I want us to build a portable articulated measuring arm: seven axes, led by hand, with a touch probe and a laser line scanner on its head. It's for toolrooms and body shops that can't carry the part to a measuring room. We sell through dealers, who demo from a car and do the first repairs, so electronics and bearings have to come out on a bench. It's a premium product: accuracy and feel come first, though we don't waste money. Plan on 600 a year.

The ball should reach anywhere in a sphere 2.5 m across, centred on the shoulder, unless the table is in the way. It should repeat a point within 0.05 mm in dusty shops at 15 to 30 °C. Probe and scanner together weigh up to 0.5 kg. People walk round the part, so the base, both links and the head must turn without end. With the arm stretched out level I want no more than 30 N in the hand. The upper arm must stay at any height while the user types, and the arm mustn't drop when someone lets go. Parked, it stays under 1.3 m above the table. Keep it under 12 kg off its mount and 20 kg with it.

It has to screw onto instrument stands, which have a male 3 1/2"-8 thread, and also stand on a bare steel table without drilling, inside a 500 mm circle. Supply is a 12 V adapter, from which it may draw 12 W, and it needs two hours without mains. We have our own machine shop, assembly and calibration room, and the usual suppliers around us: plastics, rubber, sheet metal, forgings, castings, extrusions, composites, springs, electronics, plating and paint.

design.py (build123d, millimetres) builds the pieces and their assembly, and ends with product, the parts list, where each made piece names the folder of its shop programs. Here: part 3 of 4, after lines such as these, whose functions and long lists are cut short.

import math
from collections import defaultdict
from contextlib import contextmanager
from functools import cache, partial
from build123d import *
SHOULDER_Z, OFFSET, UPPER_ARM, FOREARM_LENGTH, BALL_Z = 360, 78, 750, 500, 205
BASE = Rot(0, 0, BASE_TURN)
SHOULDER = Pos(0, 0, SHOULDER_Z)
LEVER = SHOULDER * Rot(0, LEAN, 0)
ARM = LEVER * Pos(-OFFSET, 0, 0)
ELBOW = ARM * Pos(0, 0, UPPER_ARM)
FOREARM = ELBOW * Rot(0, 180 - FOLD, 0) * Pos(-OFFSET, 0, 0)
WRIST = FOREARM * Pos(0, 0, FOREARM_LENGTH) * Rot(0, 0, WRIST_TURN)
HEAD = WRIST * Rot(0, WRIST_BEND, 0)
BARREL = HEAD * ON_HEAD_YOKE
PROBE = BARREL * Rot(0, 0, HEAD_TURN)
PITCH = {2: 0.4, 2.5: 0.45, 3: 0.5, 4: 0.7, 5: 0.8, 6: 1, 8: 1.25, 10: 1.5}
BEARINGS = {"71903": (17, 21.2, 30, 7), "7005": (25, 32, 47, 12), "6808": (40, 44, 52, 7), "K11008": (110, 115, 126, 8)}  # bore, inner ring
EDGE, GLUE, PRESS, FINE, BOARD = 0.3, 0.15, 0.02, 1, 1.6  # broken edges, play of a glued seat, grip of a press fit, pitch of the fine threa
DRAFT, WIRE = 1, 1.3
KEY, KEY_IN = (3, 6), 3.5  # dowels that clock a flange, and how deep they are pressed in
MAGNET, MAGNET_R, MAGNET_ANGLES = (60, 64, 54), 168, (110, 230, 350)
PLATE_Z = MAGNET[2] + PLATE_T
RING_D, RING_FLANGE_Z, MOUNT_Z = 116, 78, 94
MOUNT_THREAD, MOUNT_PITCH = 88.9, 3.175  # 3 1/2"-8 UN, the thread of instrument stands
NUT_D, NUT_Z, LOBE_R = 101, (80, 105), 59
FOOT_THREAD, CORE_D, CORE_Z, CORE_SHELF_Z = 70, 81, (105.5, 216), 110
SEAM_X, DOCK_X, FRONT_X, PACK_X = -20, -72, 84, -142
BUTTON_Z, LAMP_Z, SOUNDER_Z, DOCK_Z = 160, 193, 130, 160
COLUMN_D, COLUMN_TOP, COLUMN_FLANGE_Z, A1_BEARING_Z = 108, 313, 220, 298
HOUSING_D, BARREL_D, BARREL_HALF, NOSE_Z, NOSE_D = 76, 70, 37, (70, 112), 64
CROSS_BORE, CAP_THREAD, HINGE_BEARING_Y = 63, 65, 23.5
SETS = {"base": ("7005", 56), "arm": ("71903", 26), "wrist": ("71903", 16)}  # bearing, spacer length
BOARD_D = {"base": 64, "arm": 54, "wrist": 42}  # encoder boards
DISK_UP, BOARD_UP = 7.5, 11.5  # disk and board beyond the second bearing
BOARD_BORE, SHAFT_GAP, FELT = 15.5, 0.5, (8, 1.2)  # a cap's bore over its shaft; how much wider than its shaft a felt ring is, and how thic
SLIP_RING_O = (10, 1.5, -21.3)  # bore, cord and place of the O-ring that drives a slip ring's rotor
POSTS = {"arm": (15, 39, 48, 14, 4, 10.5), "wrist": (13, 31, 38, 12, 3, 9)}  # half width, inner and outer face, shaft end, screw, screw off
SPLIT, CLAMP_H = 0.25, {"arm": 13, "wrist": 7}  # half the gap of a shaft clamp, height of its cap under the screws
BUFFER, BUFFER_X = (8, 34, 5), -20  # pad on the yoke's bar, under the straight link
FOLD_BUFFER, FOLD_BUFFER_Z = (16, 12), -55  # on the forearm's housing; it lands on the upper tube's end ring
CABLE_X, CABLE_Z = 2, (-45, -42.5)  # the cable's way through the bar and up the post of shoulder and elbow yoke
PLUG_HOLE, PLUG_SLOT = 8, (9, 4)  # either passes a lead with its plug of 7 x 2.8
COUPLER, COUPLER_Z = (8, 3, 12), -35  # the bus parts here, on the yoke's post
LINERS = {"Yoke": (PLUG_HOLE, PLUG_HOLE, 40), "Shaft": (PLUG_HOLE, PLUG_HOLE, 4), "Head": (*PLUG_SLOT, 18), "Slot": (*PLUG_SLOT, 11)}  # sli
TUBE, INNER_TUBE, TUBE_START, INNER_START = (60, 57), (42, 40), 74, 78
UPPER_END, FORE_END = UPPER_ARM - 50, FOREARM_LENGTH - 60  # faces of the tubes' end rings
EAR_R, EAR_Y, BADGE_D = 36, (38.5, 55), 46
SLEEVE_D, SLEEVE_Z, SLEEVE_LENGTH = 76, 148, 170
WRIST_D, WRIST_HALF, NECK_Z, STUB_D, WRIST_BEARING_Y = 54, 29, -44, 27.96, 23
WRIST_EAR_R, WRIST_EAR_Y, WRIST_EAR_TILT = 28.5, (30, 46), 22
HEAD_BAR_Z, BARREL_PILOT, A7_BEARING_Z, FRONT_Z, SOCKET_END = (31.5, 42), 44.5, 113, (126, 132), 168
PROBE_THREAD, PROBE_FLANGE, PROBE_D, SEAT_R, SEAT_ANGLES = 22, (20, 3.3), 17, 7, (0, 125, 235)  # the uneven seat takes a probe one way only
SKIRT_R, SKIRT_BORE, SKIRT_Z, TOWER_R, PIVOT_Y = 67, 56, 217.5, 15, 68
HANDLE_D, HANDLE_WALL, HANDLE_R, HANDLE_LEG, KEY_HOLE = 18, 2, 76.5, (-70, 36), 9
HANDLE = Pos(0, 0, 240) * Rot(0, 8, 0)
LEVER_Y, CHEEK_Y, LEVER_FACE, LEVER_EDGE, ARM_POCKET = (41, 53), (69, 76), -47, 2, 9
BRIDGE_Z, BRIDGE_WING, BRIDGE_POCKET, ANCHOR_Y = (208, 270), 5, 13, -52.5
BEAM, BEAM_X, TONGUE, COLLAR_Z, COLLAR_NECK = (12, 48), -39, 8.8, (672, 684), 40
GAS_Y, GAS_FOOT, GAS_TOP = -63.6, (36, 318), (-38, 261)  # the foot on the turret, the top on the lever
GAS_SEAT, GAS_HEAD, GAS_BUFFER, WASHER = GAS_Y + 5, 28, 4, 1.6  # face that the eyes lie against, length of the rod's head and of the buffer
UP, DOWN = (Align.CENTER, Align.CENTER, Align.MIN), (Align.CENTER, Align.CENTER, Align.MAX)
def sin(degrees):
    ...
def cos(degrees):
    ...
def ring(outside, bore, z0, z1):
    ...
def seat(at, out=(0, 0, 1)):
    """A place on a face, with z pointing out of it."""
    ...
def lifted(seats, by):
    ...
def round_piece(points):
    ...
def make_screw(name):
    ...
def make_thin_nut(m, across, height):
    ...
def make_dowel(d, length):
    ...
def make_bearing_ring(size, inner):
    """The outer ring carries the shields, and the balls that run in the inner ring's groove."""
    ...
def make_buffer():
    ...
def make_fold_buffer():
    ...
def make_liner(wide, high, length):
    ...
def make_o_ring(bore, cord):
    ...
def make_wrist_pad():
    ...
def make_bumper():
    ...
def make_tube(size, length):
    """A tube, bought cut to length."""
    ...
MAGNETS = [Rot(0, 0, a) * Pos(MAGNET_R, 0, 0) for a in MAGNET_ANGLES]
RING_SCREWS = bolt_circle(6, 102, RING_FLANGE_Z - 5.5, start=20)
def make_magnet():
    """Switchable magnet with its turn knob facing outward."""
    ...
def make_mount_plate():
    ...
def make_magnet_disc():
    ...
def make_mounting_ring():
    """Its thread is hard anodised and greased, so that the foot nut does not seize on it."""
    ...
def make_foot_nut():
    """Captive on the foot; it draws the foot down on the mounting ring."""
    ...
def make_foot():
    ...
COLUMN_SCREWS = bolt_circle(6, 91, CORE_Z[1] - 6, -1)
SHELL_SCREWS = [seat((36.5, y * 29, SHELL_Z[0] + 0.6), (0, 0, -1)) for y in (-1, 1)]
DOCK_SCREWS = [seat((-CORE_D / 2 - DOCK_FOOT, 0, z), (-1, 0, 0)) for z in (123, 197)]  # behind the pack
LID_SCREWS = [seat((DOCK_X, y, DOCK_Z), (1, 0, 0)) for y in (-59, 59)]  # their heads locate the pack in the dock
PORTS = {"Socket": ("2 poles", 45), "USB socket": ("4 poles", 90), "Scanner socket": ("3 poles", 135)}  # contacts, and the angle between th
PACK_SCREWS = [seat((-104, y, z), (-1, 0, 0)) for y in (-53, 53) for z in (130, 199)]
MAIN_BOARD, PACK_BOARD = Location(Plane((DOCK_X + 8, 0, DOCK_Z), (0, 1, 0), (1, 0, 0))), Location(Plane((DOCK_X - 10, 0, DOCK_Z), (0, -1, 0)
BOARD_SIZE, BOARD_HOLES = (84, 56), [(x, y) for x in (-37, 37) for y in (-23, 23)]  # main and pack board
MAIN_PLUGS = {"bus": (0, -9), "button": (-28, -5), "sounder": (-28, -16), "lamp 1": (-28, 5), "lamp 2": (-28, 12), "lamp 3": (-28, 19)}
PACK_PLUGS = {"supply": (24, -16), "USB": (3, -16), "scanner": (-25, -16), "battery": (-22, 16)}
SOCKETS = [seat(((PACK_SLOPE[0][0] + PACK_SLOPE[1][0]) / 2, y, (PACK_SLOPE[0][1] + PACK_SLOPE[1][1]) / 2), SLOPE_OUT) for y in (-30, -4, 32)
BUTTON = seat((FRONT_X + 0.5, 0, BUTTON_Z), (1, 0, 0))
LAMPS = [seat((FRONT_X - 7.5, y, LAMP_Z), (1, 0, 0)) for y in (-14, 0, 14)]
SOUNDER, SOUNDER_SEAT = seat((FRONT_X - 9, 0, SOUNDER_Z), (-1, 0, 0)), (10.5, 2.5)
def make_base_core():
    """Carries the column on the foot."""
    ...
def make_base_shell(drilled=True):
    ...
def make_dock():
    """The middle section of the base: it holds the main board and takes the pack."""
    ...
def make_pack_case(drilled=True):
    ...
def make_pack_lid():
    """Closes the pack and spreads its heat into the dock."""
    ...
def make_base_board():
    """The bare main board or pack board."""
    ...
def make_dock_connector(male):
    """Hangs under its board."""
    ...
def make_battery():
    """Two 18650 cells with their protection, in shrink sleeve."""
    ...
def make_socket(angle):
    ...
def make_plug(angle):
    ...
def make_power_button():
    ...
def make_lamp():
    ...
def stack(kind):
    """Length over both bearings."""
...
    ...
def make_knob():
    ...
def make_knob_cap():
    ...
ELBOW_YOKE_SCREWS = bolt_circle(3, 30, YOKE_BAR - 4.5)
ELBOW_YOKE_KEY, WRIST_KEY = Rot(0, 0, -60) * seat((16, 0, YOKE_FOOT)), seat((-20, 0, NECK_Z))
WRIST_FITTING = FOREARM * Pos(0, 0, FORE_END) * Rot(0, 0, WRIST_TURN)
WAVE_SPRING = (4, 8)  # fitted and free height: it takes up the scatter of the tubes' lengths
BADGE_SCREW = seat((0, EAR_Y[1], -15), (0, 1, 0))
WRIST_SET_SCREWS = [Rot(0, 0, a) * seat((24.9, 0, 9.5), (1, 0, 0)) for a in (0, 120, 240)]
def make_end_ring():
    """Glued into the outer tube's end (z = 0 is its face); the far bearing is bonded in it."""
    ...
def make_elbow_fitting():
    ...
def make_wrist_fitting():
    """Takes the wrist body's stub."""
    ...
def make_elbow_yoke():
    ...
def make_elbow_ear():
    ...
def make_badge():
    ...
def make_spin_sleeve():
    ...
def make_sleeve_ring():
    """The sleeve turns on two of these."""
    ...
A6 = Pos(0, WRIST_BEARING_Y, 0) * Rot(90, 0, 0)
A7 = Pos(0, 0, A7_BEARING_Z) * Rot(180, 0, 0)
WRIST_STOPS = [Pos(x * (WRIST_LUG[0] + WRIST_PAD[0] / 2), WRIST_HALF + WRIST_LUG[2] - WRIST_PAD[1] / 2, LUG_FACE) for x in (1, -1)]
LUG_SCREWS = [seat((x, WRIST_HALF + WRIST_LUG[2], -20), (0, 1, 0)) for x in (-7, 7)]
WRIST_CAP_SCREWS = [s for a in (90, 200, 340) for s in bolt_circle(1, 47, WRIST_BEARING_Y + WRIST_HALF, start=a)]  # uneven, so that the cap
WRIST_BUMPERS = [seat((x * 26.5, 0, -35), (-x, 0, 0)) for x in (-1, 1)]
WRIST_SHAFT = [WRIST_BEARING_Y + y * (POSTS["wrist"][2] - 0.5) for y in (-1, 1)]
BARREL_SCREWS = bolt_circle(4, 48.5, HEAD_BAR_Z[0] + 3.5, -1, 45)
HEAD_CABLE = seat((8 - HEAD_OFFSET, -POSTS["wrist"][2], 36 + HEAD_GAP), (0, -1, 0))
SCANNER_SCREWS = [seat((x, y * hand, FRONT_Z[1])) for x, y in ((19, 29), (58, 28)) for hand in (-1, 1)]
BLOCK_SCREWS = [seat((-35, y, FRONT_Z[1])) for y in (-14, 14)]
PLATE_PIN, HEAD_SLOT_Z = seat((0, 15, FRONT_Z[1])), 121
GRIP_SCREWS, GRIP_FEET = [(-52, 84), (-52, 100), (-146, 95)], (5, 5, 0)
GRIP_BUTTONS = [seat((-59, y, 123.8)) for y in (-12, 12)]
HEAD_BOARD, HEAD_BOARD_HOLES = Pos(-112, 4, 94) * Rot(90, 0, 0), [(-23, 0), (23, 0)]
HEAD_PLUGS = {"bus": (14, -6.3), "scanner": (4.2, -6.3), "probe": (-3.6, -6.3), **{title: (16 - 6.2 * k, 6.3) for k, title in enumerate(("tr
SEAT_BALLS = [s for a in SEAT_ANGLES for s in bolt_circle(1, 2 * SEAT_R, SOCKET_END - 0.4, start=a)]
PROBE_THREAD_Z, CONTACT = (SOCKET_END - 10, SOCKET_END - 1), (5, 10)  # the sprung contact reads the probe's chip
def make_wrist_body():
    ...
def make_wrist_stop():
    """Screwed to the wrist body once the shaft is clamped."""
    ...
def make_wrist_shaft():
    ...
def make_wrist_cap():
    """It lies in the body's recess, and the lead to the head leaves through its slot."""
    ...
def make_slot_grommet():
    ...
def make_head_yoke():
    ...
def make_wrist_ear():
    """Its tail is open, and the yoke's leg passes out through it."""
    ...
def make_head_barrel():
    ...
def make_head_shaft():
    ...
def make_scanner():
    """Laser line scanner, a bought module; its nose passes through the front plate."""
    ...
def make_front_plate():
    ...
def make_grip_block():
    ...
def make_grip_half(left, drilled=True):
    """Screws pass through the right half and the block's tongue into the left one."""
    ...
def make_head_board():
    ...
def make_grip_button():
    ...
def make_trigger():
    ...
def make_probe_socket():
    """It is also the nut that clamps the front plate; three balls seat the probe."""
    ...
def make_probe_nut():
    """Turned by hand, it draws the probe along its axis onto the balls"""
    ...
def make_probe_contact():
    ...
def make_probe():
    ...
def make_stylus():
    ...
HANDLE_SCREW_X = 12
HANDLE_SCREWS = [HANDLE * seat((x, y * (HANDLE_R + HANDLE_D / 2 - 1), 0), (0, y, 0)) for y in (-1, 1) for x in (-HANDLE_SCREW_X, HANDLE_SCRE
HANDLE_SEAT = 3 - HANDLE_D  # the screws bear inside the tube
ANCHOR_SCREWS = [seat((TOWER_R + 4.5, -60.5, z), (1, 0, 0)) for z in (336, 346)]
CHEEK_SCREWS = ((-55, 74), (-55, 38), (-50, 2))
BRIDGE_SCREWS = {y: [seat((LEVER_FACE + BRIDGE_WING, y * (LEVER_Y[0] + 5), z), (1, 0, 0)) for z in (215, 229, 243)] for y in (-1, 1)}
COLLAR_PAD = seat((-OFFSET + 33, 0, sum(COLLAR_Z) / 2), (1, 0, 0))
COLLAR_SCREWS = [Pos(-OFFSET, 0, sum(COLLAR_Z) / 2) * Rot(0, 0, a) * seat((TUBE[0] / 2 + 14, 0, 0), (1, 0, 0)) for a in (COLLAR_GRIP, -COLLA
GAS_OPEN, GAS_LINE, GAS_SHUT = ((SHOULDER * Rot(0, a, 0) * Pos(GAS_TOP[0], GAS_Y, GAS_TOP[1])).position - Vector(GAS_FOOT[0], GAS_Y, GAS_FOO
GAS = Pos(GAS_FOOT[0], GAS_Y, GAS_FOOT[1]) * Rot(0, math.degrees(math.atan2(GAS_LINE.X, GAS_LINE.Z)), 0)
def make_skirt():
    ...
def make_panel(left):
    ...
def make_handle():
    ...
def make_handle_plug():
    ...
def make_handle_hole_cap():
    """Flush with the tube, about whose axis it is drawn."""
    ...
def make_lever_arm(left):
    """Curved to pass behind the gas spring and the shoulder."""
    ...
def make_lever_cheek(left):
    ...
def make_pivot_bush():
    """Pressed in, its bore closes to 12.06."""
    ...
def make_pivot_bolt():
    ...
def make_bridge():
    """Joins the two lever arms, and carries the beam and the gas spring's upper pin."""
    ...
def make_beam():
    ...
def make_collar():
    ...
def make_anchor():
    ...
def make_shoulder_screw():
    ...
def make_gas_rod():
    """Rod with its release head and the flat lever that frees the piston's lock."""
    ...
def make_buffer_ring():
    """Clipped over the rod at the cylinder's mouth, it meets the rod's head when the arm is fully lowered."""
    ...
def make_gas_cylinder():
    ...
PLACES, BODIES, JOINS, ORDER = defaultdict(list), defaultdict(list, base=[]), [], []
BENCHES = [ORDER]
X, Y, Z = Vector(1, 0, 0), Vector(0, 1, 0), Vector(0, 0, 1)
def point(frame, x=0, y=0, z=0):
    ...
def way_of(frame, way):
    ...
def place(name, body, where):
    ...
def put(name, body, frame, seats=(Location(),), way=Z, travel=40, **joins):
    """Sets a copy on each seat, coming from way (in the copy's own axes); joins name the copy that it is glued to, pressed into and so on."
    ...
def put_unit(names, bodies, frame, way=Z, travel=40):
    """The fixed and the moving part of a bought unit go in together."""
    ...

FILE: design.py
@contextmanager
def aside(group, frame, *moves):
    """What is put within is built on a bench of its own, and then comes in by these moves."""
    BENCHES.append([])
    yield
    ORDER.append({"group": group, "steps": BENCHES.pop()})
    path = {"path": [way_of(frame, m) for m in moves]} if len(moves) > 1 else {"from": way_of(frame, moves[0].normalized()), "travel": moves[0].length}
    BENCHES[-1].append({"put": ["@" + group], **path})


def up(z):
    return [Pos(0, 0, z)]


def bearing(size, fixed, moving, frame, way=Z, travel=120):
    return put_unit([f"Bearing {size} outer ring", f"Bearing {size} inner ring"], [fixed, moving], frame, way, travel)


def bearing_pair(kind, fixed, moving, frame):
    size, spacer = SETS[kind]
    width, title = BEARINGS[size][3], kind.title()
    bearing(size, fixed, moving, frame)
    put(f"{title} outer spacer", fixed, frame, up(width), travel=120)
    put(f"{title} inner spacer", moving, frame, up(width), travel=120)
    bearing(size, fixed, moving, frame * Pos(0, 0, width + spacer))
    put("Base ring nut" if kind == "base" else "Ring nut", fixed, frame, up(stack(kind)), travel=60)


def encoder(kind, size, fixed, moving, frame, swivel_shaft=None):
    end, title = stack(kind), size.title()
    nut = put("Base disk nut" if kind == "base" else "Disk nut", moving, frame, up(end), travel=70)
    put(f"{title} encoder disk", moving, frame, up(end + DISK_UP), travel=70, glue=nut)
    board = put(f"{title} encoder board", fixed, frame, up(end + BOARD_UP), travel=70)
    put("Screw M2x6", fixed, frame, board_screws(size, end + BOARD_UP + BOARD), travel=70)
    if swivel_shaft:
        top = frame * Pos(0, 0, end + BOARD_UP + BOARD)
        grommet = put("Board grommet", fixed, top, travel=70, press=board)
        with aside(f"{moving} slip ring", top, Z * 80):
            stator, rotor = put_unit(["Slip ring stator", "Slip ring rotor"], [fixed, moving], top)
            o_ring = put("Rotor O-ring", moving, top, up(SLIP_RING_O[2]), way=-Z, press=rotor)
        JOINS.extend([[stator, grommet, "press"], [o_ring, swivel_shaft, "press"]])


def key(body, place, into):
    put("Key pin", body, place, up(-KEY_IN), press=into)


def fit_yoke(body, frame, yoke, z):
    """The dowel, the liner and the coupler of shoulder and elbow yoke."""
    put("Key pin", body, frame * SHAFT_KEY, up(2 - KEY[1]), press=yoke)
    put("Yoke liner", body, frame * liner_seat(z), travel=60, glue=yoke)
    put("Bus coupler", body, frame * Pos(CABLE_X + 2, POSTS["arm"][2] + COUPLER[1] / 2, COUPLER_Z), way=Y, glue=yoke)


def clamp_shaft(kind, body, frame, shaft):
    half, inner, outer, d, m, offset = POSTS[kind]
    for y in (-1, 1):
        post = frame * Pos(0, y * (inner + outer) / 2, 0)
        put(f"{kind.title()} clamp cap", body, post, clamp=shaft)
        put("Screw M4x20" if m == 4 else "Screw M3x12", body, post, [Pos(x, 0, CLAMP_H[kind]) for x in (-offset, offset)])


def mount():
    put("Magnet", "base", Location(), MAGNETS)
    put("Mount plate", "base", Location())
    put("Magnet disc", "base", Location(), lifted(MAGNETS, PLATE_Z))
    put("Sunk screw M8x35", "base", Location(), lifted(MAGNETS, PLATE_Z + 8))
    put("Mounting ring", "base", Location())
    put("Screw M5x16", "base", Location(), RING_SCREWS)


def base():
    with aside("base", BASE, Z * 60):
        put("Column", "base", BASE)
        bearing_pair("base", "base", "turret", A1)
        shaft = put("Base shaft", "turret", A1, way=-Z, travel=130)
        key("turret", SHOULDER * SHOULDER_YOKE_KEY, shaft)
        encoder("base", "base", "base", "turret", BASE * A1, shaft)
        put("Encoder can", "base", Pos(0, 0, CORE_Z[1] - 3) * Rot(180, 0, 0), press="Column-1")
        put("Base core", "base", BASE, way=-Z, travel=60)
        put("Screw M5x16", "base", BASE, COLUMN_SCREWS, travel=130)
        put("Grommet", "base", BASE * seat((-CORE_D / 2, 0, DOCK_Z), -X))
        with aside("front shell", BASE, X * 110):
            shell = put("Base shell", "base", BASE)
            put("Power button", "base", BASE * BUTTON)
            put("Nut M16x1", "base", BASE * BUTTON, up(-12.5), way=-Z)
            put("Lamp", "base", BASE, lifted(LAMPS, -1), way=-Z, glue=shell)
            put("Sounder", "base", BASE * SOUNDER, up(-SOUNDER_SEAT[1]), glue=shell)
        put("Sunk screw M3x8", "base", BASE, SHELL_SCREWS)
        with aside("dock", BASE, X * -70):
            dock = put("Dock", "base", BASE)
            put("Insert M3", "base", BASE, lifted(PACK_SCREWS, -104 - DOCK_X), press=dock)
            put("Insert M3", "base", BASE * MAIN_BOARD, [Pos(x, y) for x, y in BOARD_HOLES], travel=60, press=dock)
            with aside("main board", BASE, X * 70):
                board = put("Main board", "base", BASE * MAIN_BOARD)
                put("Dock socket", "base", BASE * MAIN_BOARD, way=-Z, solder=board)
            put("Button screw M3x6", "base", BASE * MAIN_BOARD, [Pos(x, y, BOARD) for x, y in BOARD_HOLES], travel=60)
        put("Screw M4x8", "base", BASE, DOCK_SCREWS, travel=60)
        put("Foot nut", "base", BASE, way=-Z)
        put("Foot", "base", BASE, way=-Z, travel=50)


def plug_of(socket):
    return socket.replace("Socket", "Plug").replace("socket", "plug")


def pack():
    with aside("pack", BASE, X * -40):
        case = put("Pack case", "base", BASE)
        sockets = [put(name, "base", BASE * where) for name, where in zip(PORTS, SOCKETS)]
        put("Nut M12x1", "base", BASE, lifted(SOCKETS, -9), way=-Z, travel=20)
        put("Battery", "base", BASE * BATTERY, way=X, travel=80, glue=case)  # on foam tape that peels off; the tape is undrawn
        with aside("pack lid", BASE, X * 40):
            lid = put("Pack lid", "base", BASE)
            put("Standoff", "base", BASE * PACK_BOARD, [Pos(x, y, -10) for x, y in BOARD_HOLES], way=-Z, press=lid)
            with aside("pack board", BASE, X * -40):
                board = put("Pack board", "base", BASE * PACK_BOARD)
                put("Dock plug", "base", BASE * PACK_BOARD, way=-Z, solder=board)
            put("Button screw M3x6", "base", BASE * PACK_BOARD, [Pos(x, y, BOARD) for x, y in BOARD_HOLES])
        put("Tapping screw 2.2x6.5", "base", BASE, LID_SCREWS)
    put("Screw M3x40", "base", BASE, PACK_SCREWS, travel=70)
    for name, socket, where in zip(PORTS, sockets, SOCKETS):
        put(plug_of(name), "base", BASE * where, travel=12, press=socket)


def turret():
    outer, inner = bearing("K11008", "turret", "base", Pos(0, 0, COLUMN_FLANGE_Z))
    JOINS.extend([[inner, "Column-1", "glue"], [outer, "Skirt-1", "glue"]])  # both rings slide on to their shoulders in retaining compound, so that no force of fitting passes through the balls
    with aside("shoulder yoke", SHOULDER, Z * 40):
        yoke = put("Shoulder yoke", "turret", SHOULDER)
        fit_yoke("turret", SHOULDER, yoke, CABLE_Z[0])
        put("Drive bush", "turret", SHOULDER * DRIVE_SEAT, press=yoke)
    put("Screw M5x14", "turret", SHOULDER, SHOULDER_YOKE_SCREWS, travel=60)
    put("Buffer", "turret", SHOULDER * STRAIGHT_STOP, glue=yoke)
    with aside("skirt", Location(), Z * 170):
        skirt = put("Skirt", "turret", Location())
        put("Right panel", "turret", Location(), way=-Y, glue=skirt)
        put("Left panel", "turret", Location(), way=Y, glue=skirt)
        handle = put("Handle", "turret", HANDLE, way=-X, travel=130)
        put("Handle plug", "turret", HANDLE, [seat((HANDLE_LEG[1], y * HANDLE_R, 0), X) for y in (-1, 1)], press=handle)
        put("Screw M5x8", "turret", Location(), lifted(HANDLE_SCREWS, HANDLE_SEAT))
        for y in (-1, 1):
            put("Handle hole cap", "turret", HANDLE * Rot(0, 0, 90 - 90 * y), [Pos(x, HANDLE_R, 0) for x in (-HANDLE_SCREW_X, HANDLE_SCREW_X)], way=Y, press=handle)


def link(title, body, parent, child, frame, end):
    """A two-axis housing with both cartridges and both tubes; gives the hinge's shaft."""
    housing = put("Two-axis housing", body, frame)
    put("Key pin", body, frame * KEY_PIN, up(-6), press=housing)
    if title == "Forearm":
        put("Fold buffer", body, frame * BUMPER)
    else:
        put("Bumper", body, frame * BUMPER * Rot(180, 0, 0), way=-Z, glue=housing)
    with aside(f"{body} hinge cartridge", frame, Y * -100):
        sleeve = put("Hinge sleeve", body, frame * HINGE, press=housing)
        put("Edge grommet", body, frame * HINGE, [Pos(0, 0, z) for z in (-2.2, stack("arm") + 3)], way=-X, glue=sleeve)
        bearing_pair("arm", body, parent, frame * HINGE)
        with aside(f"{body} hinge shaft", frame * HINGE, Z * -110):
            shaft = put("Hinge shaft", parent, frame * HINGE * SHAFT_CLOCK[body])
            put("Shaft liner", parent, frame * HINGE * SHAFT_CLOCK[body] * SHAFT_HOLE, up(-0.9 - LINERS["Shaft"][2]), glue=shaft)
        encoder("arm", "arm", body, parent, frame * HINGE)
    cap = put("Hinge cap", body, frame * HINGE)
    put("Cap felt", body, frame * seat((OFFSET, -BARREL_HALF, 0), -Y), glue=cap)
    put("Housing felt", body, frame * seat((OFFSET, BARREL_HALF, 0), Y), glue=housing)
    tube = put(f"{title} tube", body, frame, up(TUBE_START), travel=60, glue=housing)
    if title == "Forearm":
        put("Sleeve ring", body, frame, up(SLEEVE_Z), travel=330, glue=tube)
        put("Spin sleeve", "sleeve", frame, up(SLEEVE_Z), travel=330)
        put("Sleeve ring", body, frame * Pos(0, 0, SLEEVE_Z + SLEEVE_LENGTH) * Rot(180, 0, 0), way=-Z, travel=160, glue=tube)
    end_ring = put("End ring", body, frame, up(end), glue=tube)
    put("Wave spring", body, frame, up(end - 8 - WAVE_SPRING[0]))
    with aside(f"{body} inner tube", frame, Z * end):
        fitting = put("Wrist fitting", child, WRIST_FITTING) if title == "Forearm" else put("Elbow fitting", child, frame, up(end))
        key(child, WRIST * WRIST_KEY if title == "Forearm" else ELBOW * ELBOW_YOKE_KEY, fitting)
        outer, _ = bearing("6808", body, child, frame * Pos(0, 0, end - 8), -Z)
        JOINS.append([outer, end_ring, "glue"])  # the weak retaining compound sets while the wave spring preloads the bearing, so that the inner tube has no play
        inner = put(f"{title} inner tube", child, frame, up(INNER_START), way=-Z, glue=fitting)
        stub = put("Swivel stub", child, frame * SWIVEL, glue=inner)
    with aside(f"{body} swivel cartridge", frame, Z * -130):
        put("Swivel sleeve", body, frame * SWIVEL)
        bearing_pair("arm", body, child, frame * SWIVEL)
    put("Screw M3x10", body, frame, SWIVEL_SCREWS, travel=110)
    encoder("arm", "arm", body, child, frame * SWIVEL, stub)
    put("Joint board", body, frame * JOINT_BOARD)
    put("Screw M2.5x6", body, frame * JOINT_BOARD, [Pos(x, y, BOARD) for x, y in JOINT_BOARD_HOLES])
    put("Elbow rear cover" if title == "Forearm" else "Shoulder rear cover", body, frame, way=-Z, travel=70)
    put("Sunk screw M3x8", body, frame, TAB_SCREWS)
    if title == "Upper":
        put("Screw M2.5x8", body, frame, CORNER_SCREWS)
    return shaft


def upper_arm():
    with aside("upper arm", Location(), Z * 90):
        shaft = link("Upper", "upper arm", "turret", "upper shaft", ARM, UPPER_END)
        yoke = put("Elbow yoke", "upper shaft", ELBOW)
        fit_yoke("upper shaft", ELBOW, yoke, CABLE_Z[1])
        put("Hole plug", "upper shaft", ELBOW * seat((CABLE_X, EAR_Y[1] - 1, CABLE_Z[1]), Y), press=yoke)
        put("Screw M4x16", "upper shaft", ELBOW, ELBOW_YOKE_SCREWS, travel=60)
        put("Buffer", "upper shaft", ELBOW * STRAIGHT_STOP, glue=yoke)
    clamp_shaft("arm", "turret", SHOULDER, shaft)
    halves = [Rot(0, 0, a) for a in (0, 180)]
    put("Shoulder yoke cover", "turret", SHOULDER, halves, way=X, travel=150)
    put("Button screw M3x8", "turret", SHOULDER, [h * BAND_SCREW for h in halves])
    pin = put("Drive pin", "turret", SHOULDER * DRIVE_SEAT, up(-7), press="Skirt-1")
    JOINS.append([pin, "Drive bush-1", "press"])

def counterbalance():
    body = "upper arm"
    for hand, y in (("Right", -1), ("Left", 1)):
        pivot = LEVER * seat((0, y * PIVOT_Y, 0), (0, y, 0))
        with aside(f"{hand.lower()} lever", LEVER, Y * y * 50):
            cheek = put(f"{hand} lever cheek", body, LEVER)
            put("Pivot bush", body, pivot, way=-Z, press=cheek)
            put(f"{hand} lever arm", body, LEVER, way=Y * -y)
            put("Sunk screw M5x20", body, LEVER, [seat((x, y * LEVER_Y[0], z), (0, -y, 0)) for x, z in CHEEK_SCREWS])
        put("Pivot bolt", "turret", pivot)
    with aside("beam", LEVER, X * 90):
        bridge = put("Bridge", body, LEVER)
        beam = put("Beam", body, LEVER * Pos(BEAM_X, 0, BRIDGE_Z[1]), glue=bridge)
        collar = put("Collar", body, LEVER, glue=beam)
        put("Bumper", body, LEVER * COLLAR_PAD, way=-Z, travel=20, glue=collar)
    put("Sunk screw M4x12", body, LEVER, BRIDGE_SCREWS[-1] + BRIDGE_SCREWS[1])
    put("Collar screw", body, LEVER, COLLAR_SCREWS)
    put("Anchor", "turret", Location(), way=X)
    put("Sunk screw M4x12", "turret", Location(), ANCHOR_SCREWS)
    top, upper_pin = GAS * Pos(0, 0, GAS_LINE.length), LEVER * seat((GAS_TOP[0], GAS_SEAT, GAS_TOP[1]), -Y)
    put("Washer M6", body, upper_pin, up(-WASHER))
    BENCHES[-1].append({"put": [place("Gas spring rod", "gas rod", GAS), place("Gas spring cylinder", "gas cylinder", top)], "from": way_of(GAS, X), "travel": 80})
    put("Buffer ring", "gas cylinder", top, up(GAS_HEAD - GAS_SHUT.length), way=X, glue="Gas spring cylinder-1")
    put("Nut M6", "turret", Pos(GAS_FOOT[0], ANCHOR_Y, GAS_FOOT[1]) * Rot(-90, 0, 0), way=X)
    put("Shoulder screw", "turret", seat((GAS_FOOT[0], GAS_SEAT, GAS_FOOT[1]), -Y))
    put("Shoulder screw", body, upper_pin)


def forearm():
    with aside("forearm", ELBOW, Z * 50, X * 250):
        shaft = link("Forearm", "forearm", "upper shaft", "forearm shaft", FOREARM, FORE_END)
        put("Knob", "knob", FOREARM, way=-Z)
        put("Knob cap", "forearm", FOREARM, way=-Z)
        put("Tapping screw 2.9x9.5", "forearm", FOREARM, KNOB_CAP_SCREWS)
        with aside("wrist", WRIST, Z * 40):
            wrist_shaft = wrist()
        put("Set screw M5x12", "forearm shaft", WRIST_FITTING, WRIST_SET_SCREWS)
        with aside("head", HEAD, Z * 60):
            head()
        clamp_shaft("wrist", "head", HEAD * Rot(180, 0, 0), wrist_shaft)
        with aside("wrist stop", WRIST, Y * 30):
            stop = put("Wrist stop", "forearm shaft", WRIST)
            put("Wrist pad", "forearm shaft", WRIST, WRIST_STOPS, glue=stop)
        put("Screw M3x12", "forearm shaft", WRIST, LUG_SCREWS)
        ears = [Rot(0, 180 - WRIST_EAR_TILT, 0) * Rot(0, 0, a) for a in (0, 180)]
        put("Wrist ear", "head", HEAD, ears, way=Y)
        put("Spacer sleeve", "head", HEAD, [e * seat((0, POSTS["wrist"][2] - 0.5, 0), Y) for e in ears])
        put("Button screw M6x12", "head", HEAD, [e * seat((0, WRIST_EAR_Y[1] - 3.2, 0), Y) for e in ears])
    clamp_shaft("arm", "upper shaft", ELBOW, shaft)
    ears = [Rot(0, 0, a) for a in (0, 180)]
    put("Elbow ear", "upper shaft", ELBOW, ears, way=Y)
    put("Badge", "upper shaft", ELBOW, [e * Pos(0, EAR_Y[1] - 0.8, 0) * Rot(-90, 0, 0) for e in ears])
    put("Button screw M3x12", "upper shaft", ELBOW, [e * BADGE_SCREW for e in ears])


def wrist():
    body = put("Wrist body", "forearm shaft", WRIST)
    put("Bumper", "forearm shaft", WRIST, WRIST_BUMPERS, way=-Z, glue=body)
    bearing_pair("wrist", "forearm shaft", "head", WRIST * A6)
    shaft = put("Wrist shaft", "head", WRIST * A6, way=-Z, travel=90)
    encoder("wrist", "wrist", "forearm shaft", "head", WRIST * A6)
    cap = put("Wrist cap", "forearm shaft", WRIST * A6)
    put("Sunk screw M2x6", "forearm shaft", WRIST * A6, WRIST_CAP_SCREWS)
    put("Slot grommet", "forearm shaft", WRIST * A6)
    put("Wrist felt", "forearm shaft", WRIST * seat((0, -WRIST_HALF, 0), -Y), glue=cap)
    return shaft


def head():
    put("Head barrel", "head", BARREL * A7)
    bearing_pair("arm", "head", "probe", BARREL * A7)
    shaft = put("Head shaft", "probe", PROBE * A7, way=-Z, travel=90)
    encoder("arm", "wrist", "head", "probe", BARREL * A7, shaft)
    put("Slot liner", "probe", PROBE, [Location(Plane((7 * x, 0, HEAD_SLOT_Z), Y, X * x)) for x in (-1, 1)], glue=shaft)
    yoke = put("Head yoke", "head", HEAD, way=-Z)
    put("Head liner", "head", HEAD * Pos(HEAD_CABLE.position) * Rot(90, 0, 0), up(-LINERS["Head"][2]), glue=yoke)
    put("Screw M3x12", "head", BARREL, BARREL_SCREWS, travel=60)
    put("Key pin", "probe", PROBE * PLATE_PIN, up(-9), press=shaft)
    with aside("scanner and grip", PROBE, Z * 110):
        put("Front plate", "probe", PROBE)
        put("Scanner", "probe", PROBE, way=-Z, travel=60)
        put("Grip block", "probe", PROBE, way=-Z)
        put("Sunk screw M3x12", "probe", PROBE, SCANNER_SCREWS + BLOCK_SCREWS)
        with aside("left grip", PROBE, Y * 40):
            half = put("Left grip half", "probe", PROBE)
            put("Head board", "probe", PROBE * HEAD_BOARD)
            put("Tapping screw 2.2x6.5", "probe", PROBE * HEAD_BOARD, [Pos(x, y, BOARD) for x, y in HEAD_BOARD_HOLES])
            put("Vibrator", "probe", PROBE * VIBRATOR, glue=half, travel=25)
            put("Trigger", "probe", PROBE, way=-Y, glue=half)
            put("Grip button", "probe", PROBE * GRIP_BUTTONS[1], snap=half)
        with aside("right grip", PROBE, Y * -40):
            half = put("Right grip half", "probe", PROBE)
            put("Grip button", "probe", PROBE * GRIP_BUTTONS[0], snap=half)
        put("Tapping screw 2.9x19", "probe", PROBE, [seat((x, -7.5, z), -Y) for x, z in GRIP_SCREWS[:2]])
        put("Tapping screw 2.9x9.5", "probe", PROBE * seat((GRIP_SCREWS[2][0], -2.5, GRIP_SCREWS[2][1]), -Y))
    socket = put("Probe socket", "probe", PROBE)
    put("Seat ball", "probe", PROBE, SEAT_BALLS, press=socket)
    put("Probe contact", "probe", PROBE, up(SOCKET_END), press=socket)
    put("Probe", "probe", PROBE)
    put("Probe nut", "probe", PROBE)
    put("Stylus", "probe", PROBE, up(SOCKET_END + 25))


BATTERY = Pos(PACK_X + 7.85, 0, 174) * Rot(0, 7.6, 0)
VIBRATOR = seat((-58, 19.8, 92), -Y)

# ================================================================ pieces
ALLOY, CAST, STAINLESS = "aluminium 6061-T6", "aluminium A356", "stainless steel 303"
WHITE, BLACK, ANODISED, WHITE_ABS, BLACK_ABS = "#f0f0f2 paint", "#1b1b1d paint", "#1b1b1d anodised", "#ececf0 plastic", "#1d1d20 plastic"
CARBON = dict(material="carbon fibre", finish="#19191b plastic")
PIECES, SHAPES = {}, {}


def thread(male, d, pitch, z0, z1, frame=Location()):
    return {"male": male, "d": d, "pitch": pitch, "from": point(frame, z=z0), "to": point(frame, z=z1)}


def made(name, material, finish, shape, *threads):
    PIECES[name] = {"folder": name.lower().replace(" ", "_").replace("-", "_"), "material": material, "finish": finish, **({"threads": list(threads)} if threads else {})}
    SHAPES[name] = shape


def bought(name, sold_as, shape, **more):
    PIECES[name], SHAPES[name] = {"bought": sold_as, **more}, shape


def nut_thread(kind):
    return thread(True, BEARINGS[SETS[kind][0]][0], FINE, stack(kind) + 1, stack(kind) + 10)


def bore_thread(kind, frame=Location()):
    return thread(False, ring_thread(kind), FINE, stack(kind) + 1, stack(kind) + 5, frame)


made("Mount plate", ALLOY, BLACK, make_mount_plate)
made("Magnet disc", ALLOY, "aluminium", make_magnet_disc)
made("Mounting ring", ALLOY, "aluminium", make_mounting_ring, thread(True, MOUNT_THREAD, MOUNT_PITCH, RING_FLANGE_Z + 5, MOUNT_Z))
made("Foot nut", ALLOY, "chrome", make_foot_nut, thread(False, MOUNT_THREAD, MOUNT_PITCH, NUT_Z[0], MOUNT_Z))
made("Foot", ALLOY, "aluminium", make_foot, thread(True, FOOT_THREAD, 1.5, CORE_Z[0] + 3, CORE_Z[0] + 12))
made("Base core", ALLOY, "aluminium", make_base_core, thread(False, FOOT_THREAD, 1.5, CORE_Z[0], CORE_Z[0] + 11))
made("Base shell", "ABS", WHITE_ABS, make_base_shell)
made("Dock", "ABS", WHITE_ABS, make_dock)
made("Pack case", "ABS", WHITE_ABS, make_pack_case)
made("Pack lid", "aluminium 5052-H32", "aluminium", make_pack_lid)
made("Main board", "FR4", "green", make_base_board)
made("Pack board", "FR4", "green", make_base_board)
made("Column", CAST, WHITE, make_column, bore_thread("base", A1))
made("Base shaft", STAINLESS, "stainless steel", make_base_shaft, nut_thread("base"))
made("Encoder can", ALLOY, "aluminium", make_encoder_can)
for size in SETS:
    made(f"{size.title()} inner spacer", ALLOY, "aluminium", partial(make_spacer, size, True))
    made(f"{size.title()} outer spacer", ALLOY, "aluminium", partial(make_spacer, size, False))
    made(f"{size.title()} encoder board", "FR4", "green", partial(make_encoder_board, size))
    bought(f"{size.title()} encoder disk", f"reflective absolute code disk, chrome on glass, {BOARD_D[size] - 12} x 1", partial(make_encoder_disk, size), material="glass", finish="clear")
for title, size in (("Base ring nut", "base"), ("Ring nut", "arm")):
    made(title, ALLOY, "aluminium", partial(make_ring_nut, size), thread(True, ring_thread(size), FINE, 1, 5))
    made(title.replace("ring", "disk").replace("Ring", "Disk"), ALLOY, "aluminium", partial(make_disk_nut, size), thread(False, BEARINGS[SETS[size][0]][0], FINE, 0, 10))
made("Shoulder yoke", CAST, "aluminium", make_shoulder_yoke)
made("Arm clamp cap", ALLOY, "aluminium", partial(make_clamp_cap, "arm"))
made("Wrist clamp cap", ALLOY, "aluminium", partial(make_clamp_cap, "wrist"))
made("Shoulder yoke cover", "ABS", BLACK_ABS, make_shoulder_yoke_cover)
made("Two-axis housing", CAST, WHITE, make_two_axis_housing, thread(False, CAP_THREAD, FINE, HINGE_BEARING_Y + BARREL_HALF - 6, HINGE_BEARING_Y + BARREL_HALF, HINGE))
made("Hinge sleeve", ALLOY, "aluminium", make_hinge_sleeve, bore_thread("arm"))
made("Hinge shaft", "alloy steel 42CrMo4", "blackened steel", make_hinge_shaft, nut_thread("arm"))
made("Hinge cap", ALLOY, "aluminium", make_hinge_cap, thread(True, CAP_THREAD, FINE, HINGE_BEARING_Y + BARREL_HALF - 5.5, HINGE_BEARING_Y + BARREL_HALF))
made("Swivel sleeve", ALLOY, "aluminium", make_swivel_sleeve, bore_thread("arm"))
made("Swivel stub", STAINLESS, "stainless steel", make_swivel_stub, nut_thread("arm"))
made("Joint board", "FR4", "green", make_joint_board)
made("Shoulder rear cover", "TPU", BLACK_ABS, partial(make_rear_cover, False))
made("Elbow rear cover", "ABS", BLACK_ABS, partial(make_rear_cover, True))
made("Knob", "acetal (POM)", BLACK_ABS, make_knob)
made("Knob cap", "acetal (POM)", BLACK_ABS, make_knob_cap)
made("End ring", ALLOY, ANODISED, make_end_ring)
made("Elbow fitting", ALLOY, "aluminium", make_elbow_fitting)
made("Wrist fitting", ALLOY, ANODISED, make_wrist_fitting)
made("Elbow yoke", CAST, WHITE, make_elbow_yoke)
made("Elbow ear", "ABS", "#38383c plastic", make_elbow_ear)
made("Badge", "stainless steel 304", "stainless steel", make_badge)
made("Spin sleeve", "ABS", "#28282b plastic", make_spin_sleeve)
made("Sleeve ring", ALLOY, ANODISED, make_sleeve_ring)
made("Wrist body", CAST, BLACK, make_wrist_body, bore_thread("wrist", A6))
made("Wrist shaft", STAINLESS, "stainless steel", make_wrist_shaft, nut_thread("wrist"), *[thread(False, 6, PITCH[6], z, z + 10) for z in (WRIST_SHAFT[0], WRIST_SHAFT[1] - 10)])
made("Wrist cap", "aluminium 5052-H32", "aluminium", make_wrist_cap)
made("Wrist stop", ALLOY, "aluminium", make_wrist_stop)
made("Head yoke", CAST, BLACK, make_head_yoke)
made("Wrist ear", "ABS", BLACK_ABS, make_wrist_ear)
made("Head barrel", ALLOY, ANODISED, make_head_barrel, bore_thread("arm"))
made("Head shaft", STAINLESS, "stainless steel", make_head_shaft, nut_thread("arm"), thread(True, 20, FINE, FRONT_Z[1] + 1, FRONT_Z[1] + 10, A7))
made("Front plate", ALLOY, ANODISED, make_front_plate)
made("Grip block", "aluminium 6063-T6", ANODISED, make_grip_block)
made("Head board", "FR4", "green", make_head_board)
made("Probe socket", STAINLESS, "blackened steel", make_probe_socket, thread(False, 20, FINE, FRONT_Z[1], FRONT_Z[1] + 10), thread(True, PROBE_THREAD, FINE, *PROBE_THREAD_Z))
made("Probe nut", ALLOY, ANODISED, make_probe_nut, thread(False, PROBE_THREAD, FINE, PROBE_THREAD_Z[0] - 1, PROBE_THREAD_Z[1]))
made("Skirt", CAST, WHITE, make_skirt)
made("Handle", "aluminium 6061-T6", BLACK, make_handle)
for title, left in (("Right", False), ("Left", True)):
    made(f"{title} grip half", "ABS", BLACK_ABS, partial(make_grip_half, left))
    made(f"{title} panel", "stainless steel 304", "stainless steel", partial(make_panel, left))
    made(f"{title} lever arm", ALLOY, WHITE, partial(make_lever_arm, left))
    made(f"{title} lever cheek", ALLOY, WHITE, partial(make_lever_cheek, left))
made("Pivot bolt", "steel C45", "blackened steel", make_pivot_bolt, thread(True, 8, PITCH[8], -11, -2))
made("Bridge", ALLOY, ANODISED, make_bridge)
made("Collar", CAST, BLACK, make_collar)
made("Anchor", "alloy steel 42CrMo4", "zinc steel", make_anchor)

SCREWS = {"Screw": ("ISO4762", "M2x6 M2.5x6 M2.5x8 M3x10 M3x12 M3x40 M4x8 M4x16 M4x20 M5x8 M5x14 M5x16"), "Sunk screw": ("ISO10642", "M2x6 M3x8 M3x12 M4x12 M5x20 M8x35"),
          "Button screw": ("ISO7380", "M3x6 M3x8 M3x12 M6x12"), "Set screw": ("ISO4026", "M5x12"), "Tapping screw": ("TAPPING", "2.2x6.5 2.9x9.5 2.9x19")}
for title, (standard, sizes) in SCREWS.items():
    for size in sizes.split():
        bought(f"{title} {size}", f"{standard} {size}", partial(make_screw, f"{standard} {size}"))
MATCHED = "sealed angular contact ball bearing {} AC P4, of a matched back-to-back pair with {} N of preload,"
for size, kind, grams in (("71903", MATCHED.format(71903, 100), (6, 11)), ("7005", MATCHED.format(7005, 240), (26, 50)), ("6808", "thin-section ball bearing", (11, 21)),
                          ("K11008", "thin-section four-point contact ball bearing", (62, 98))):
    for k, part in enumerate(("inner", "outer")):
        bought(f"Bearing {size} {part} ring", kind + " {0} x {2} x {3}".format(*BEARINGS[size]), partial(make_bearing_ring, size, k == 0), material="bearing steel 100Cr6", finish="steel", grams=grams[k])
bought("Nut M16x1", "ISO4035 M16x1", partial(make_thin_nut, 16, 24, 8))
bought("Nut M6", "ISO4035 M6", partial(make_thin_nut, 6, 10, 3.2))
bought("Washer M6", "ISO7089 M6", partial(make_tube, (12, 6.4), WASHER))
bought("Nut M12x1", "ISO4035 M12x1", partial(make_thin_nut, 12, 18, 6))
bought("Collar screw", "nylon pan head screw M4 x 14", partial(make_screw, "ISO7380 M4x14"), material="PA6", finish=BLACK_ABS, threads=[thread(True, 4, PITCH[4], 0, -14)])
bought("Key pin", "ISO2338 3x6", partial(make_dowel, *KEY))
bought("Drive pin", "hardened pull dowel ISO 8735 6 x 24, tapped M4", partial(round_piece, [(0, 0), (DRIVE_PIN, 0, 0.6), (DRIVE_PIN, 24), (4, 24, 0), (4, 18), (0, 18)]), material="bearing steel 100Cr6", finish="steel")
bought("Drive bush", "flanged rubber coupling bush 10 x 6 x 6, 60 Shore A", make_drive_bush, material="rubber NBR", finish="black rubber")
bought("Insert M3", "INSERT M3x6", partial(round_piece, ring(4, 3, -6, 0)))
bought("Standoff", "STANDOFF M3x10", partial(make_tube, (4.2, 3), 10))
bought("Spacer sleeve", "steel spacer sleeve 6.2 x 8 x 5.3", partial(make_tube, (8, 6.2), 5.3), material="mild steel S235", finish="zinc steel")
bought("Grommet", "slit push-in rubber grommet 6 x 10", partial(round_piece, [(6, -6.8), (9.6, -6.8), (11.4, -4.8), (10, -4.8), (10, 0), (13, 0), (13, 1.5), (6, 1.5)]), material="rubber", finish="black rubber")
bought("Board grommet", "push-in rubber grommet 11.5 x 15.5 for 1.6", make_board_grommet, material="rubber", finish="black rubber")
bought("Slot grommet", "slit rubber grommet for a slot 9 x 5", make_slot_grommet, material="rubber", finish="black rubber")
bought("Rotor O-ring", "ORING {}x{}".format(*SLIP_RING_O), partial(make_o_ring, *SLIP_RING_O[:2]))
for title, shaft in (("Cap", POSTS["arm"][3]), ("Housing", 20), ("Wrist", POSTS["wrist"][3])):
    bought(f"{title} felt", f"self-adhesive felt ring {shaft} x {shaft + FELT[0]} x {FELT[1]}", partial(make_felt_ring, shaft), material="felt", finish="black felt")
bought("Bus coupler", "keyed wire-to-wire connector, 6 way, 1 mm pitch, 1 A, mated", partial(Box, *COUPLER, align=UP), material="PBT-GF30", finish=WHITE_ABS, grams=0.5)
for title, size in LINERS.items():
    bought(f"{title} liner", "slit nylon tube for a hole {} x {}, {} long".format(*size), partial(make_liner, *size), material="PA6", finish="white plastic")
bought("Edge grommet", "rubber grommet edging, 4 long, bent to a U", make_edge_grommet, material="rubber", finish="black rubber")
bought("Seat ball", "BALL 3", partial(Sphere, 1.5))
bought("Lamp", "LED 3", make_lamp, finish="green plastic")
bought("Bumper", "FOOT 10x3", make_bumper, finish="black rubber")
bought("Buffer", "self-adhesive polyurethane stop pad {} x {} x {}".format(*BUFFER), make_buffer, material="TPU", finish="black plastic")
bought("Fold buffer", "polyurethane stop buffer {} x {} with M4 stud".format(*FOLD_BUFFER), make_fold_buffer, material="TPU", finish="black plastic", grams=4, threads=[thread(True, 4, PITCH[4], 0, -5)])
bought("Wrist pad", "self-adhesive polyurethane pad 5 x 8 x 1.5", make_wrist_pad, material="TPU", finish="black plastic")
bought("Shoulder screw", "shoulder screw ISO 7379 8 x 10 M6", make_shoulder_screw, material="alloy steel 42CrMo4", finish="steel", threads=[thread(True, 6, 1, 0, -9.5)])
bought("Pivot bush", "flanged plain bush 12 x 14 x 8", make_pivot_bush, material="acetal (POM)", finish="grey plastic")
bought("Wave spring", "crest-to-crest bearing preload wave spring 51.5 x 45.5, fitted {} high, free {}, 60 N".format(*WAVE_SPRING), partial(make_tube, (51.5, 45.5), WAVE_SPRING[0]), material="spring steel", finish="steel", grams=4)
bought("Handle plug", "ribbed domed tube plug 18", make_handle_plug, material="HDPE", finish=BLACK_ABS)
bought("Handle hole cap", "ribbed saddle cap 9 for tube 18", make_handle_hole_cap, material="HDPE", finish=BLACK_ABS)
bought("Hole plug", "ribbed blanking plug 8", partial(round_piece, [(0, -1.6), (PLUG_HOLE + 0.1, -1.6), (PLUG_HOLE + 0.1, 0), (9.5, 0), (9.5, 0.5), (0, 0.5)]), material="HDPE", finish=WHITE_ABS)
bought("Magnet", "switchable magnet 1000 N, M8", make_magnet, material="mild steel S235", finish=BLACK, grams=1300, threads=[thread(False, 8, 1.25, MAGNET[2], MAGNET[2] - 16)])
bought("Power button", "latching vandal-proof push button 16 mm, 24 V 1 A", make_power_button, material="stainless steel 304", finish="stainless steel", grams=14, threads=[thread(True, 16, 1, 0, -14)])
bought("Sounder", "magnetic buzzer 5 V, 10 x 5", partial(make_dowel, 10.3, 5), material="PBT-GF30", finish=BLACK_ABS, grams=1)
for title, (poles, angle) in PORTS.items():
    bought(title, f"push-pull panel socket 12 mm, {poles} of 3 A, keyed {angle} degrees", partial(make_socket, angle), material="brass C360", finish="chrome", grams=9, threads=[thread(True, 12, 1, 0, -12)])
    bought(plug_of(title), f"push-pull cable plug 12 mm, {poles} of 3 A, keyed {angle} degrees", partial(make_plug, angle), material="brass C360", finish="chrome", grams=20)
bought("Dock socket", "board-to-board socket 10 way, 3 A", partial(make_dock_connector, False), material="PBT-GF30", finish=BLACK_ABS, grams=3)
bought("Dock plug", "board-to-board plug 10 way, 3 A", partial(make_dock_connector, True), material="PBT-GF30", finish=BLACK_ABS, grams=4)
bought("Battery", "lithium-ion battery 7.2 V 3 Ah with protection and thermistor", make_battery, material="PVC", finish="blue plastic", grams=100)
for part, grams in (("stator", 7), ("rotor", 2)):
    bought(f"Slip ring {part}", "capsule slip ring 12 mm, 6 gold circuits of 2 A", partial(make_slip_ring, part == "stator"), material="PBT-GF30", finish=BLACK_ABS, grams=grams)
for title, end in (("Upper", UPPER_END), ("Forearm", FORE_END)):
    for name, size, length in ((f"{title} tube", TUBE, end - 10 - TUBE_START), (f"{title} inner tube", INNER_TUBE, end - 8 - INNER_START)):
        bought(name, f"carbon fibre tube {size[0]} x {size[1]} x {length}", partial(make_tube, size, length), grams=round(math.pi / 4 * (size[0] ** 2 - size[1] ** 2) * length * 0.00155), **CARBON)
bought("Beam", "carbon fibre flat tube 48 x 12 x 1.5", make_beam, grams=92, **CARBON)
# The gas spring stands rod down, so that its oil brakes the rising arm before the upright stop.
GAS_SPRING = "lockable gas spring 10/20, 450 N, stroke 100, oil-damped to 30 mm/s over the last 20 mm out, with latching release lever"
bought("Buffer ring", "slit polyurethane buffer ring 18 x 10.4 x 4", make_buffer_ring, material="TPU", finish="black plastic")
bought("Gas spring rod", GAS_SPRING, make_gas_rod, material="steel C45", finish="chrome", grams=100)
bought("Gas spring cylinder", GAS_SPRING, make_gas_cylinder, material="mild steel S235", finish=BLACK, grams=150)
bought("Scanner", "laser line scanner module 5 V 2 W with trigger input", make_scanner, material=ALLOY, finish="#2a2a2d paint", grams=300, threads=[thread(False, 3, 0.5, -6, -13, s) for s in SCANNER_SCREWS])
bought("Vibrator", "coin vibration motor 10 x 3, 5 V 60 mA", partial(make_dowel, 10, 3), material="steel DC01", finish="steel", grams=1)
bought("Trigger", "trigger switch 24 V 0.1 A", make_trigger, material="ABS", finish="#38383c plastic", grams=3)
bought("Grip button", "snap-in push button 7 mm, 24 V 0.1 A", make_grip_button, material="ABS", finish="#38383c plastic", grams=1)
bought("Probe", "hard probe body with hardened and ground kinematic seat and identity chip, M3", make_probe, material="stainless steel 420", finish="blackened steel", grams=26, threads=[thread(False, 3, 0.5, SOCKET_END + 25, SOCKET_END + 18)])
bought("Probe contact", "coaxial spring contact 5 x 10, 2 poles, 1 N", make_probe_contact, material="brass C360", finish="brass", grams=1)
bought("Stylus", "stylus M3 with 6 mm ruby ball", make_stylus, material="stainless steel 304", finish="steel", grams=2, threads=[thread(True, 3, 0.5, 0, -4)])


def copies(name):
    shape = SHAPES[name]()
    return [where * shape for where in PLACES[name]]


# Supply: an outside adapter gives 12 V, 2 A to the pack board, through a fuse; it charges the 7.2 V battery at 0.5 A, which takes over through a diode.
# Switch: the latching power button, by way of main board and dock, turns on a transistor in the pack.
# Bus supply: 11.6 V and 0.55 A on the adapter, 6.3 V and 0.95 A at the battery's cut-off of 6.8 V; it leaves the pack through a fuse of 1.5 A.
# 5 V is made on each board by a step-down converter: 0.1 A on the main board, 0.5 A on the head board with scanner and vibrator, 60 mA on an encoder board, 20 mA on a joint board.
# The head gets 5.25 V at the least, over 1.5 ohm of leads, plugs and slip rings.
# Bus: it passes the swivels on slip rings and the hinges in slack loops, and parts at a coupler on shoulder and elbow yoke.
# Each of the seven encoders has its own board on the bus; the joint boards link those of shoulder and elbow.
# An encoder board has two sockets side by side on the bus; at a swivel the slip ring's lead takes one.
# Timing: the main board sends a latch frame to all; on its last edge every encoder samples, and the head board fires the scanner's trigger input.
# Power button, lamps and sounder hang on the main board; buttons, vibrator, scanner and probe on the head board.
# There is no motor, electric brake or stop circuit.
def cable(d, *runs, finish="grey rubber", aside=Vector()):
    """Each run is a body, a frame and points in that frame."""
    stops = [(body, Vector(point(frame, *p))) for body, frame, *points in runs for p in points]
    ways = [sum(((b[1] - a[1]).normalized() for a, b in zip(stops[max(k - 1, 0):k + 1], stops[max(k - 1, 0) + 1:k + 2])), Vector()).normalized() for k in range(len(stops))]
    through = []
    for (body, at), way in zip(stops, ways):
        across = aside - way * aside.dot(way)
        aside = across.normalized() * aside.length if across.length else aside
        through.append([body, [round(v, 2) for v in at + aside], [round(v, 3) for v in way]])
    return {"d": d, "finish": finish, "through": through}


def pair(d, *runs):
    """Two leads side by side."""
    return [cable(d, *runs, finish=f"{colour} rubber", aside=Vector(0.37, 0.29, 0.23) * d * hand) for colour, hand in (("red", 1), ("black", -1))]


def socket_on(body, board, at, lead=4):
    """The start of a run at a board's socket."""
    return body, board, (*at, BOARD + 2), (*at, BOARD + 2 + lead)


def ending(run):
    return *run[:2], *run[:1:-1]


def hinge_cables(parent, body, below, yoke, frame, z, r):
    """From the slip ring below, up the yoke and through the hollow hinge shaft to the joint board; from there to both encoders.
    Round the shaft it lies in a loop of radius r, like a clock spring: lowering the shoulder unwinds it, opening the elbow winds it up."""
    x, end = CABLE_X, stack("arm") + BOARD_UP + BOARD
    loop = [(at * cos(a), at * sin(a), -5.8) for at, a in ((16, 205), (r - 1, 255), (r, 310), (r, 5), (r, 60), (r + 1, 110), (25, 152))]
    bus, hinge, swivel = (ending(socket_on(body, frame * JOINT_BOARD, at, 3)) for at in JOINT_PLUGS.values())
    return [*pair(WIRE, (parent, *below), (parent, yoke, (0, -2, z - 12), (1, -1, z - 5), (x, 5, z), (x, 20, z), (x, 43, z - 1), (x, 48.4, z + 0.4), (x + 1, 49.8, z + 5), (x + 2, 49.6, COUPLER_Z))),
            *pair(WIRE, (parent, yoke, (x + 2, 49.6, COUPLER_Z + COUPLER[2]), (5.8, 50, -18), (5.8, 50.2, -12), (3.6, 50.3, -6), (1.5, 48.5, -1.5), (0, 43, 0)),
                  (parent, frame * HINGE * SHAFT_CLOCK[body], (1, 0, -12.5), (-1.5, 0, -7.5), (-7, 0, -5.5), (-11, -1, -5.5)),
                  (body, frame * HINGE, *loop, (-26.8, 2.6, -5), (-28, 0, 0), (-28, -1, 12)), (body, frame, (49, 4, -7), (45, 1, -14), (38, 0, -16)), bus),
            *pair(WIRE, (body, frame * HINGE, (*encoder_plug("arm", 0), end + 1.5), (-21.5, 2, end + 2), (-27, 0, end + 0.5), (-28.4, 0, end - 12), (-28, -1, 34)), (body, frame, (49, -5, -7), (45, -8, -14), (38, -11, -16)), hinge),
            *pair(WIRE, (body, frame * SWIVEL, (*encoder_plug("arm", 1), end + 1.5), (12, 6, end + 14)), (body, frame, (11, -2, -6), (15, 5, -13), (21, 10, -16)), swivel)]


def stator_lead(body, frame, kind, size):
    """From a slip ring to its socket on the encoder board."""
    (x, y), top = encoder_plug(size, 0), stack(kind) + BOARD_UP + BOARD
    return pair(WIRE, (body, frame, (0.2 * x, 0.2 * y, top + 4), (0.35 * x, 0.35 * y, top + 7.5), (0.75 * x, 0.75 * y, top + 7), (x, y, top + 1.5)))

def cables():
    rotor = stack("arm") + BOARD_UP + BOARD - 24  # where a slip ring's leads leave it
    main, pack, head = BASE * MAIN_BOARD, BASE * PACK_BOARD, PROBE * HEAD_BOARD
    wires = [cable(5, ("base", BASE * s, (0, 0, 36), (0, 0, 48)), ("base", BASE, (-184, s.position.Y, 55), (-194, s.position.Y - 4, 22), (-222, s.position.Y - 16, 2.5), (-280, s.position.Y - 50, 2.5)), finish="black rubber") for s in SOCKETS]
    sources = [BASE * s * Pos(0, 0, -17) * Rot(180, 0, 0) for s in SOCKETS] + [BASE * seat((-113, 22, 173), X)]
    for source, (x, y), colours in zip(sources, PACK_PLUGS.values(), ("red black", "white green black", "white green black", "red black yellow")):
        for k, colour in enumerate(colours.split()):
            off = 2 * k + 1 - len(colours.split())  # each lead has its own pin
            across = (pack * Pos(off, 0, 0)).position - pack.position
            wires.append(cable(1.6, ("base", Pos(across) * source, (0, 0, 0), (0, 0, 7)), ending(socket_on("base", pack, (x + off, y), 10)), finish=f"{colour} rubber"))
    for title, (x, y, z) in {"button": (63, 0, BUTTON_Z), "sounder": (73, 0, SOUNDER_Z), **{f"lamp {k}": (72, s.position.Y, LAMP_Z) for k, s in enumerate(LAMPS, 1)}}.items():
        z0 = DOCK_Z + MAIN_PLUGS[title][1]
        wires += pair(WIRE, socket_on("base", main, MAIN_PLUGS[title]), ("base", BASE, (-46, -36, z0), (-20, -48, z0), (20, -46, (z0 + z) / 2), (44, -26, z), (x - 10, y - 3, z), (x, y, z)))
    wires += pair(WIRE, socket_on("base", main, MAIN_PLUGS["bus"]), ("base", BASE, (-43, 0, DOCK_Z - 0.5), (-34, 0, DOCK_Z), (-12, 0, 164), (-1, 0, 177), (1, 0, 189), (8, 0, 195)),
                  ending(socket_on("base", BASE * A1 * Pos(0, 0, stack("base") + BOARD_UP), encoder_plug("base", 1))))
    wires += hinge_cables("turret", "upper arm", (A1, (0, 0, rotor + 40), (0, 0, 20)), SHOULDER, ARM, CABLE_Z[0], 17)
    wires += hinge_cables("upper shaft", "forearm", (ARM * SWIVEL, (0, 0, rotor), (0, 0, -20), (0, 0, -590)), ELBOW, FOREARM, CABLE_Z[1], 23)
    for station in (("base", BASE * A1, "base", "base"), ("upper arm", ARM * SWIVEL, "arm", "arm"), ("forearm", FOREARM * SWIVEL, "arm", "arm"), ("head", BARREL * A7, "arm", "wrist")):
        wires += stator_lead(*station)
    board = stack("wrist") + BOARD_UP + BOARD + 1.5
    wires += pair(WIRE, ("forearm shaft", FOREARM * SWIVEL, (0, 0, rotor), (0, 0, -20), (0, 0, -340)), ("forearm shaft", WRIST, (0, 2, -58), (0, -2.5, -48), (0, -8, -40), (0, -20.5, -24.4)),
                  ("forearm shaft", WRIST * A6, (-3, -17, board + 3), (-13, -8, board + 3), (*encoder_plug("wrist", 0), board)))
    wires += pair(WIRE, ("forearm shaft", WRIST * A6, (*encoder_plug("wrist", 1), board), (13, -6, board + 3), (3, -15, board + 3.5)), ("forearm shaft", WRIST, (0, -32, -17)),
                  ("head", HEAD, (0, -38, -22), (-15, -41, -15), (-21, -41, 2), (-17, -41.5, 22), (-20, -41, 39)),
                  ("head", BARREL, (8, -35, 35.7), (8, -19, 36), (7, -13, 41), (8, -11, 51)), ("head", BARREL * A7, (*encoder_plug("wrist", 1), stack("arm") + BOARD_UP + BOARD + 1.5)))
    to_grip = [(-29, 0, 119), (-42, 0, 113), (-56, 0, 112), (-68, -1, 104), (-82, -6, 96)]
    ways = {"bus": [(0, 0, A7_BEARING_Z - rotor), (1, 0, 112), (-1.5, 0, 118.5), (-7, 0, HEAD_SLOT_Z), (-20, 0, HEAD_SLOT_Z), *to_grip], "scanner": [(24, -2, HEAD_SLOT_Z), (10, -2, HEAD_SLOT_Z), (-20, -2, HEAD_SLOT_Z), *to_grip],
            "probe": [(0, 0, SOCKET_END - CONTACT[1]), (1, 0, 130), (-2, 0, 123), (-8, 2, HEAD_SLOT_Z), (-20, 2, HEAD_SLOT_Z), *to_grip], "trigger": [(-82, 0, 109), (-87, -4, 104)],
            "left button": [(-59, 12, 115), (-64, 11, 106), (-78, 4, 100), (-90, -7, 99)], "right button": [(-59, -12, 115), (-64, -11, 106), (-85, -8, 100)], "vibrator": [(-60, 17, 92), (-66, 13, 93), (-78, 2, 95), (-92, -8, 97)]}
    for title, way in ways.items():
        x, y = HEAD_PLUGS[title]
        wires += pair(0.9, ("probe", PROBE, *way), ending(socket_on("probe", head, (x + 1.5 * (title == "scanner"), y))))  # the scanner's two are its supply
    return wires


if __name__ == "__main__":
    mount()
    base()
    pack()
    turret()
    upper_arm()
    counterbalance()
    forearm()
    assembly = Compound(children=[
        *copies("Magnet"),  # Magnet
        *copies("Mount plate"),  # Mount plate
        *copies("Magnet disc"),  # Magnet disc
        *copies("Sunk screw M8x35"),  # Sunk screw M8x35
        *copies("Mounting ring"),  # Mounting ring
        *copies("Screw M5x16"),  # Screw M5x16
        *copies("Column"),  # Column
        *copies("Bearing 7005 outer ring"),  # Bearing 7005 outer ring
        *copies("Bearing 7005 inner ring"),  # Bearing 7005 inner ring
        *copies("Base outer spacer"),  # Base outer spacer
        *copies("Base inner spacer"),  # Base inner spacer
        *copies("Base ring nut"),  # Base ring nut
        *copies("Base shaft"),  # Base shaft
        *copies("Base disk nut"),  # Base disk nut
        *copies("Base encoder disk"),  # Base encoder disk
        *copies("Base encoder board"),  # Base encoder board
        *copies("Screw M2x6"),  # Screw M2x6
        *copies("Board grommet"),  # Board grommet
        *copies("Slip ring stator"),  # Slip ring stator
        *copies("Slip ring rotor"),  # Slip ring rotor
        *copies("Rotor O-ring"),  # Rotor O-ring
        *copies("Encoder can"),  # Encoder can
        *copies("Base core"),  # Base core
        *copies("Grommet"),  # Grommet
        *copies("Base shell"),  # Base shell
        *copies("Power button"),  # Power button
        *copies("Nut M16x1"),  # Nut M16x1
        *copies("Lamp"),  # Lamp
        *copies("Sounder"),  # Sounder
        *copies("Sunk screw M3x8"),  # Sunk screw M3x8
        *copies("Dock"),  # Dock
        *copies("Insert M3"),  # Insert M3
        *copies("Main board"),  # Main board
        *copies("Dock socket"),  # Dock socket
        *copies("Button screw M3x6"),  # Button screw M3x6
        *copies("Screw M4x8"),  # Screw M4x8
        *copies("Foot nut"),  # Foot nut
        *copies("Foot"),  # Foot
        *copies("Pack case"),  # Pack case
        *copies("Socket"),  # Socket
        *copies("USB socket"),  # USB socket
        *copies("Scanner socket"),  # Scanner socket
        *copies("Nut M12x1"),  # Nut M12x1
        *copies("Battery"),  # Battery
        *copies("Pack lid"),  # Pack lid
        *copies("Standoff"),  # Standoff
        *copies("Pack board"),  # Pack board
        *copies("Dock plug"),  # Dock plug
        *copies("Screw M3x40"),  # Screw M3x40
        *copies("Plug"),  # Plug
        *copies("USB plug"),  # USB plug
        *copies("Scanner plug"),  # Scanner plug
        *copies("Bearing K11008 outer ring"),  # Bearing K11008 outer ring
        *copies("Bearing K11008 inner ring"),  # Bearing K11008 inner ring
        *copies("Shoulder yoke"),  # Shoulder yoke
        *copies("Yoke liner"),  # Yoke liner
        *copies("Bus coupler"),  # Bus coupler
        *copies("Drive bush"),  # Drive bush
        *copies("Screw M5x14"),  # Screw M5x14
        *copies("Buffer"),  # Buffer
        *copies("Skirt"),  # Skirt
        *copies("Right panel"),  # Right panel
        *copies("Left panel"),  # Left panel
        *copies("Handle"),  # Handle
        *copies("Handle plug"),  # Handle plug
        *copies("Screw M5x8"),  # Screw M5x8
        *copies("Handle hole cap"),  # Handle hole cap
        *copies("Two-axis housing"),  # Two-axis housing
        *copies("Key pin"),  # Key pin
        *copies("Bumper"),  # Bumper
        *copies("Hinge sleeve"),  # Hinge sleeve
        *copies("Edge grommet"),  # Edge grommet
        *copies("Bearing 71903 outer ring"),  # Bearing 71903 outer ring
        *copies("Bearing 71903 inner ring"),  # Bearing 71903 inner ring
        *copies("Arm outer spacer"),  # Arm outer spacer
        *copies("Arm inner spacer"),  # Arm inner spacer
        *copies("Ring nut"),  # Ring nut
        *copies("Hinge shaft"),  # Hinge shaft
        *copies("Shaft liner"),  # Shaft liner
        *copies("Disk nut"),  # Disk nut
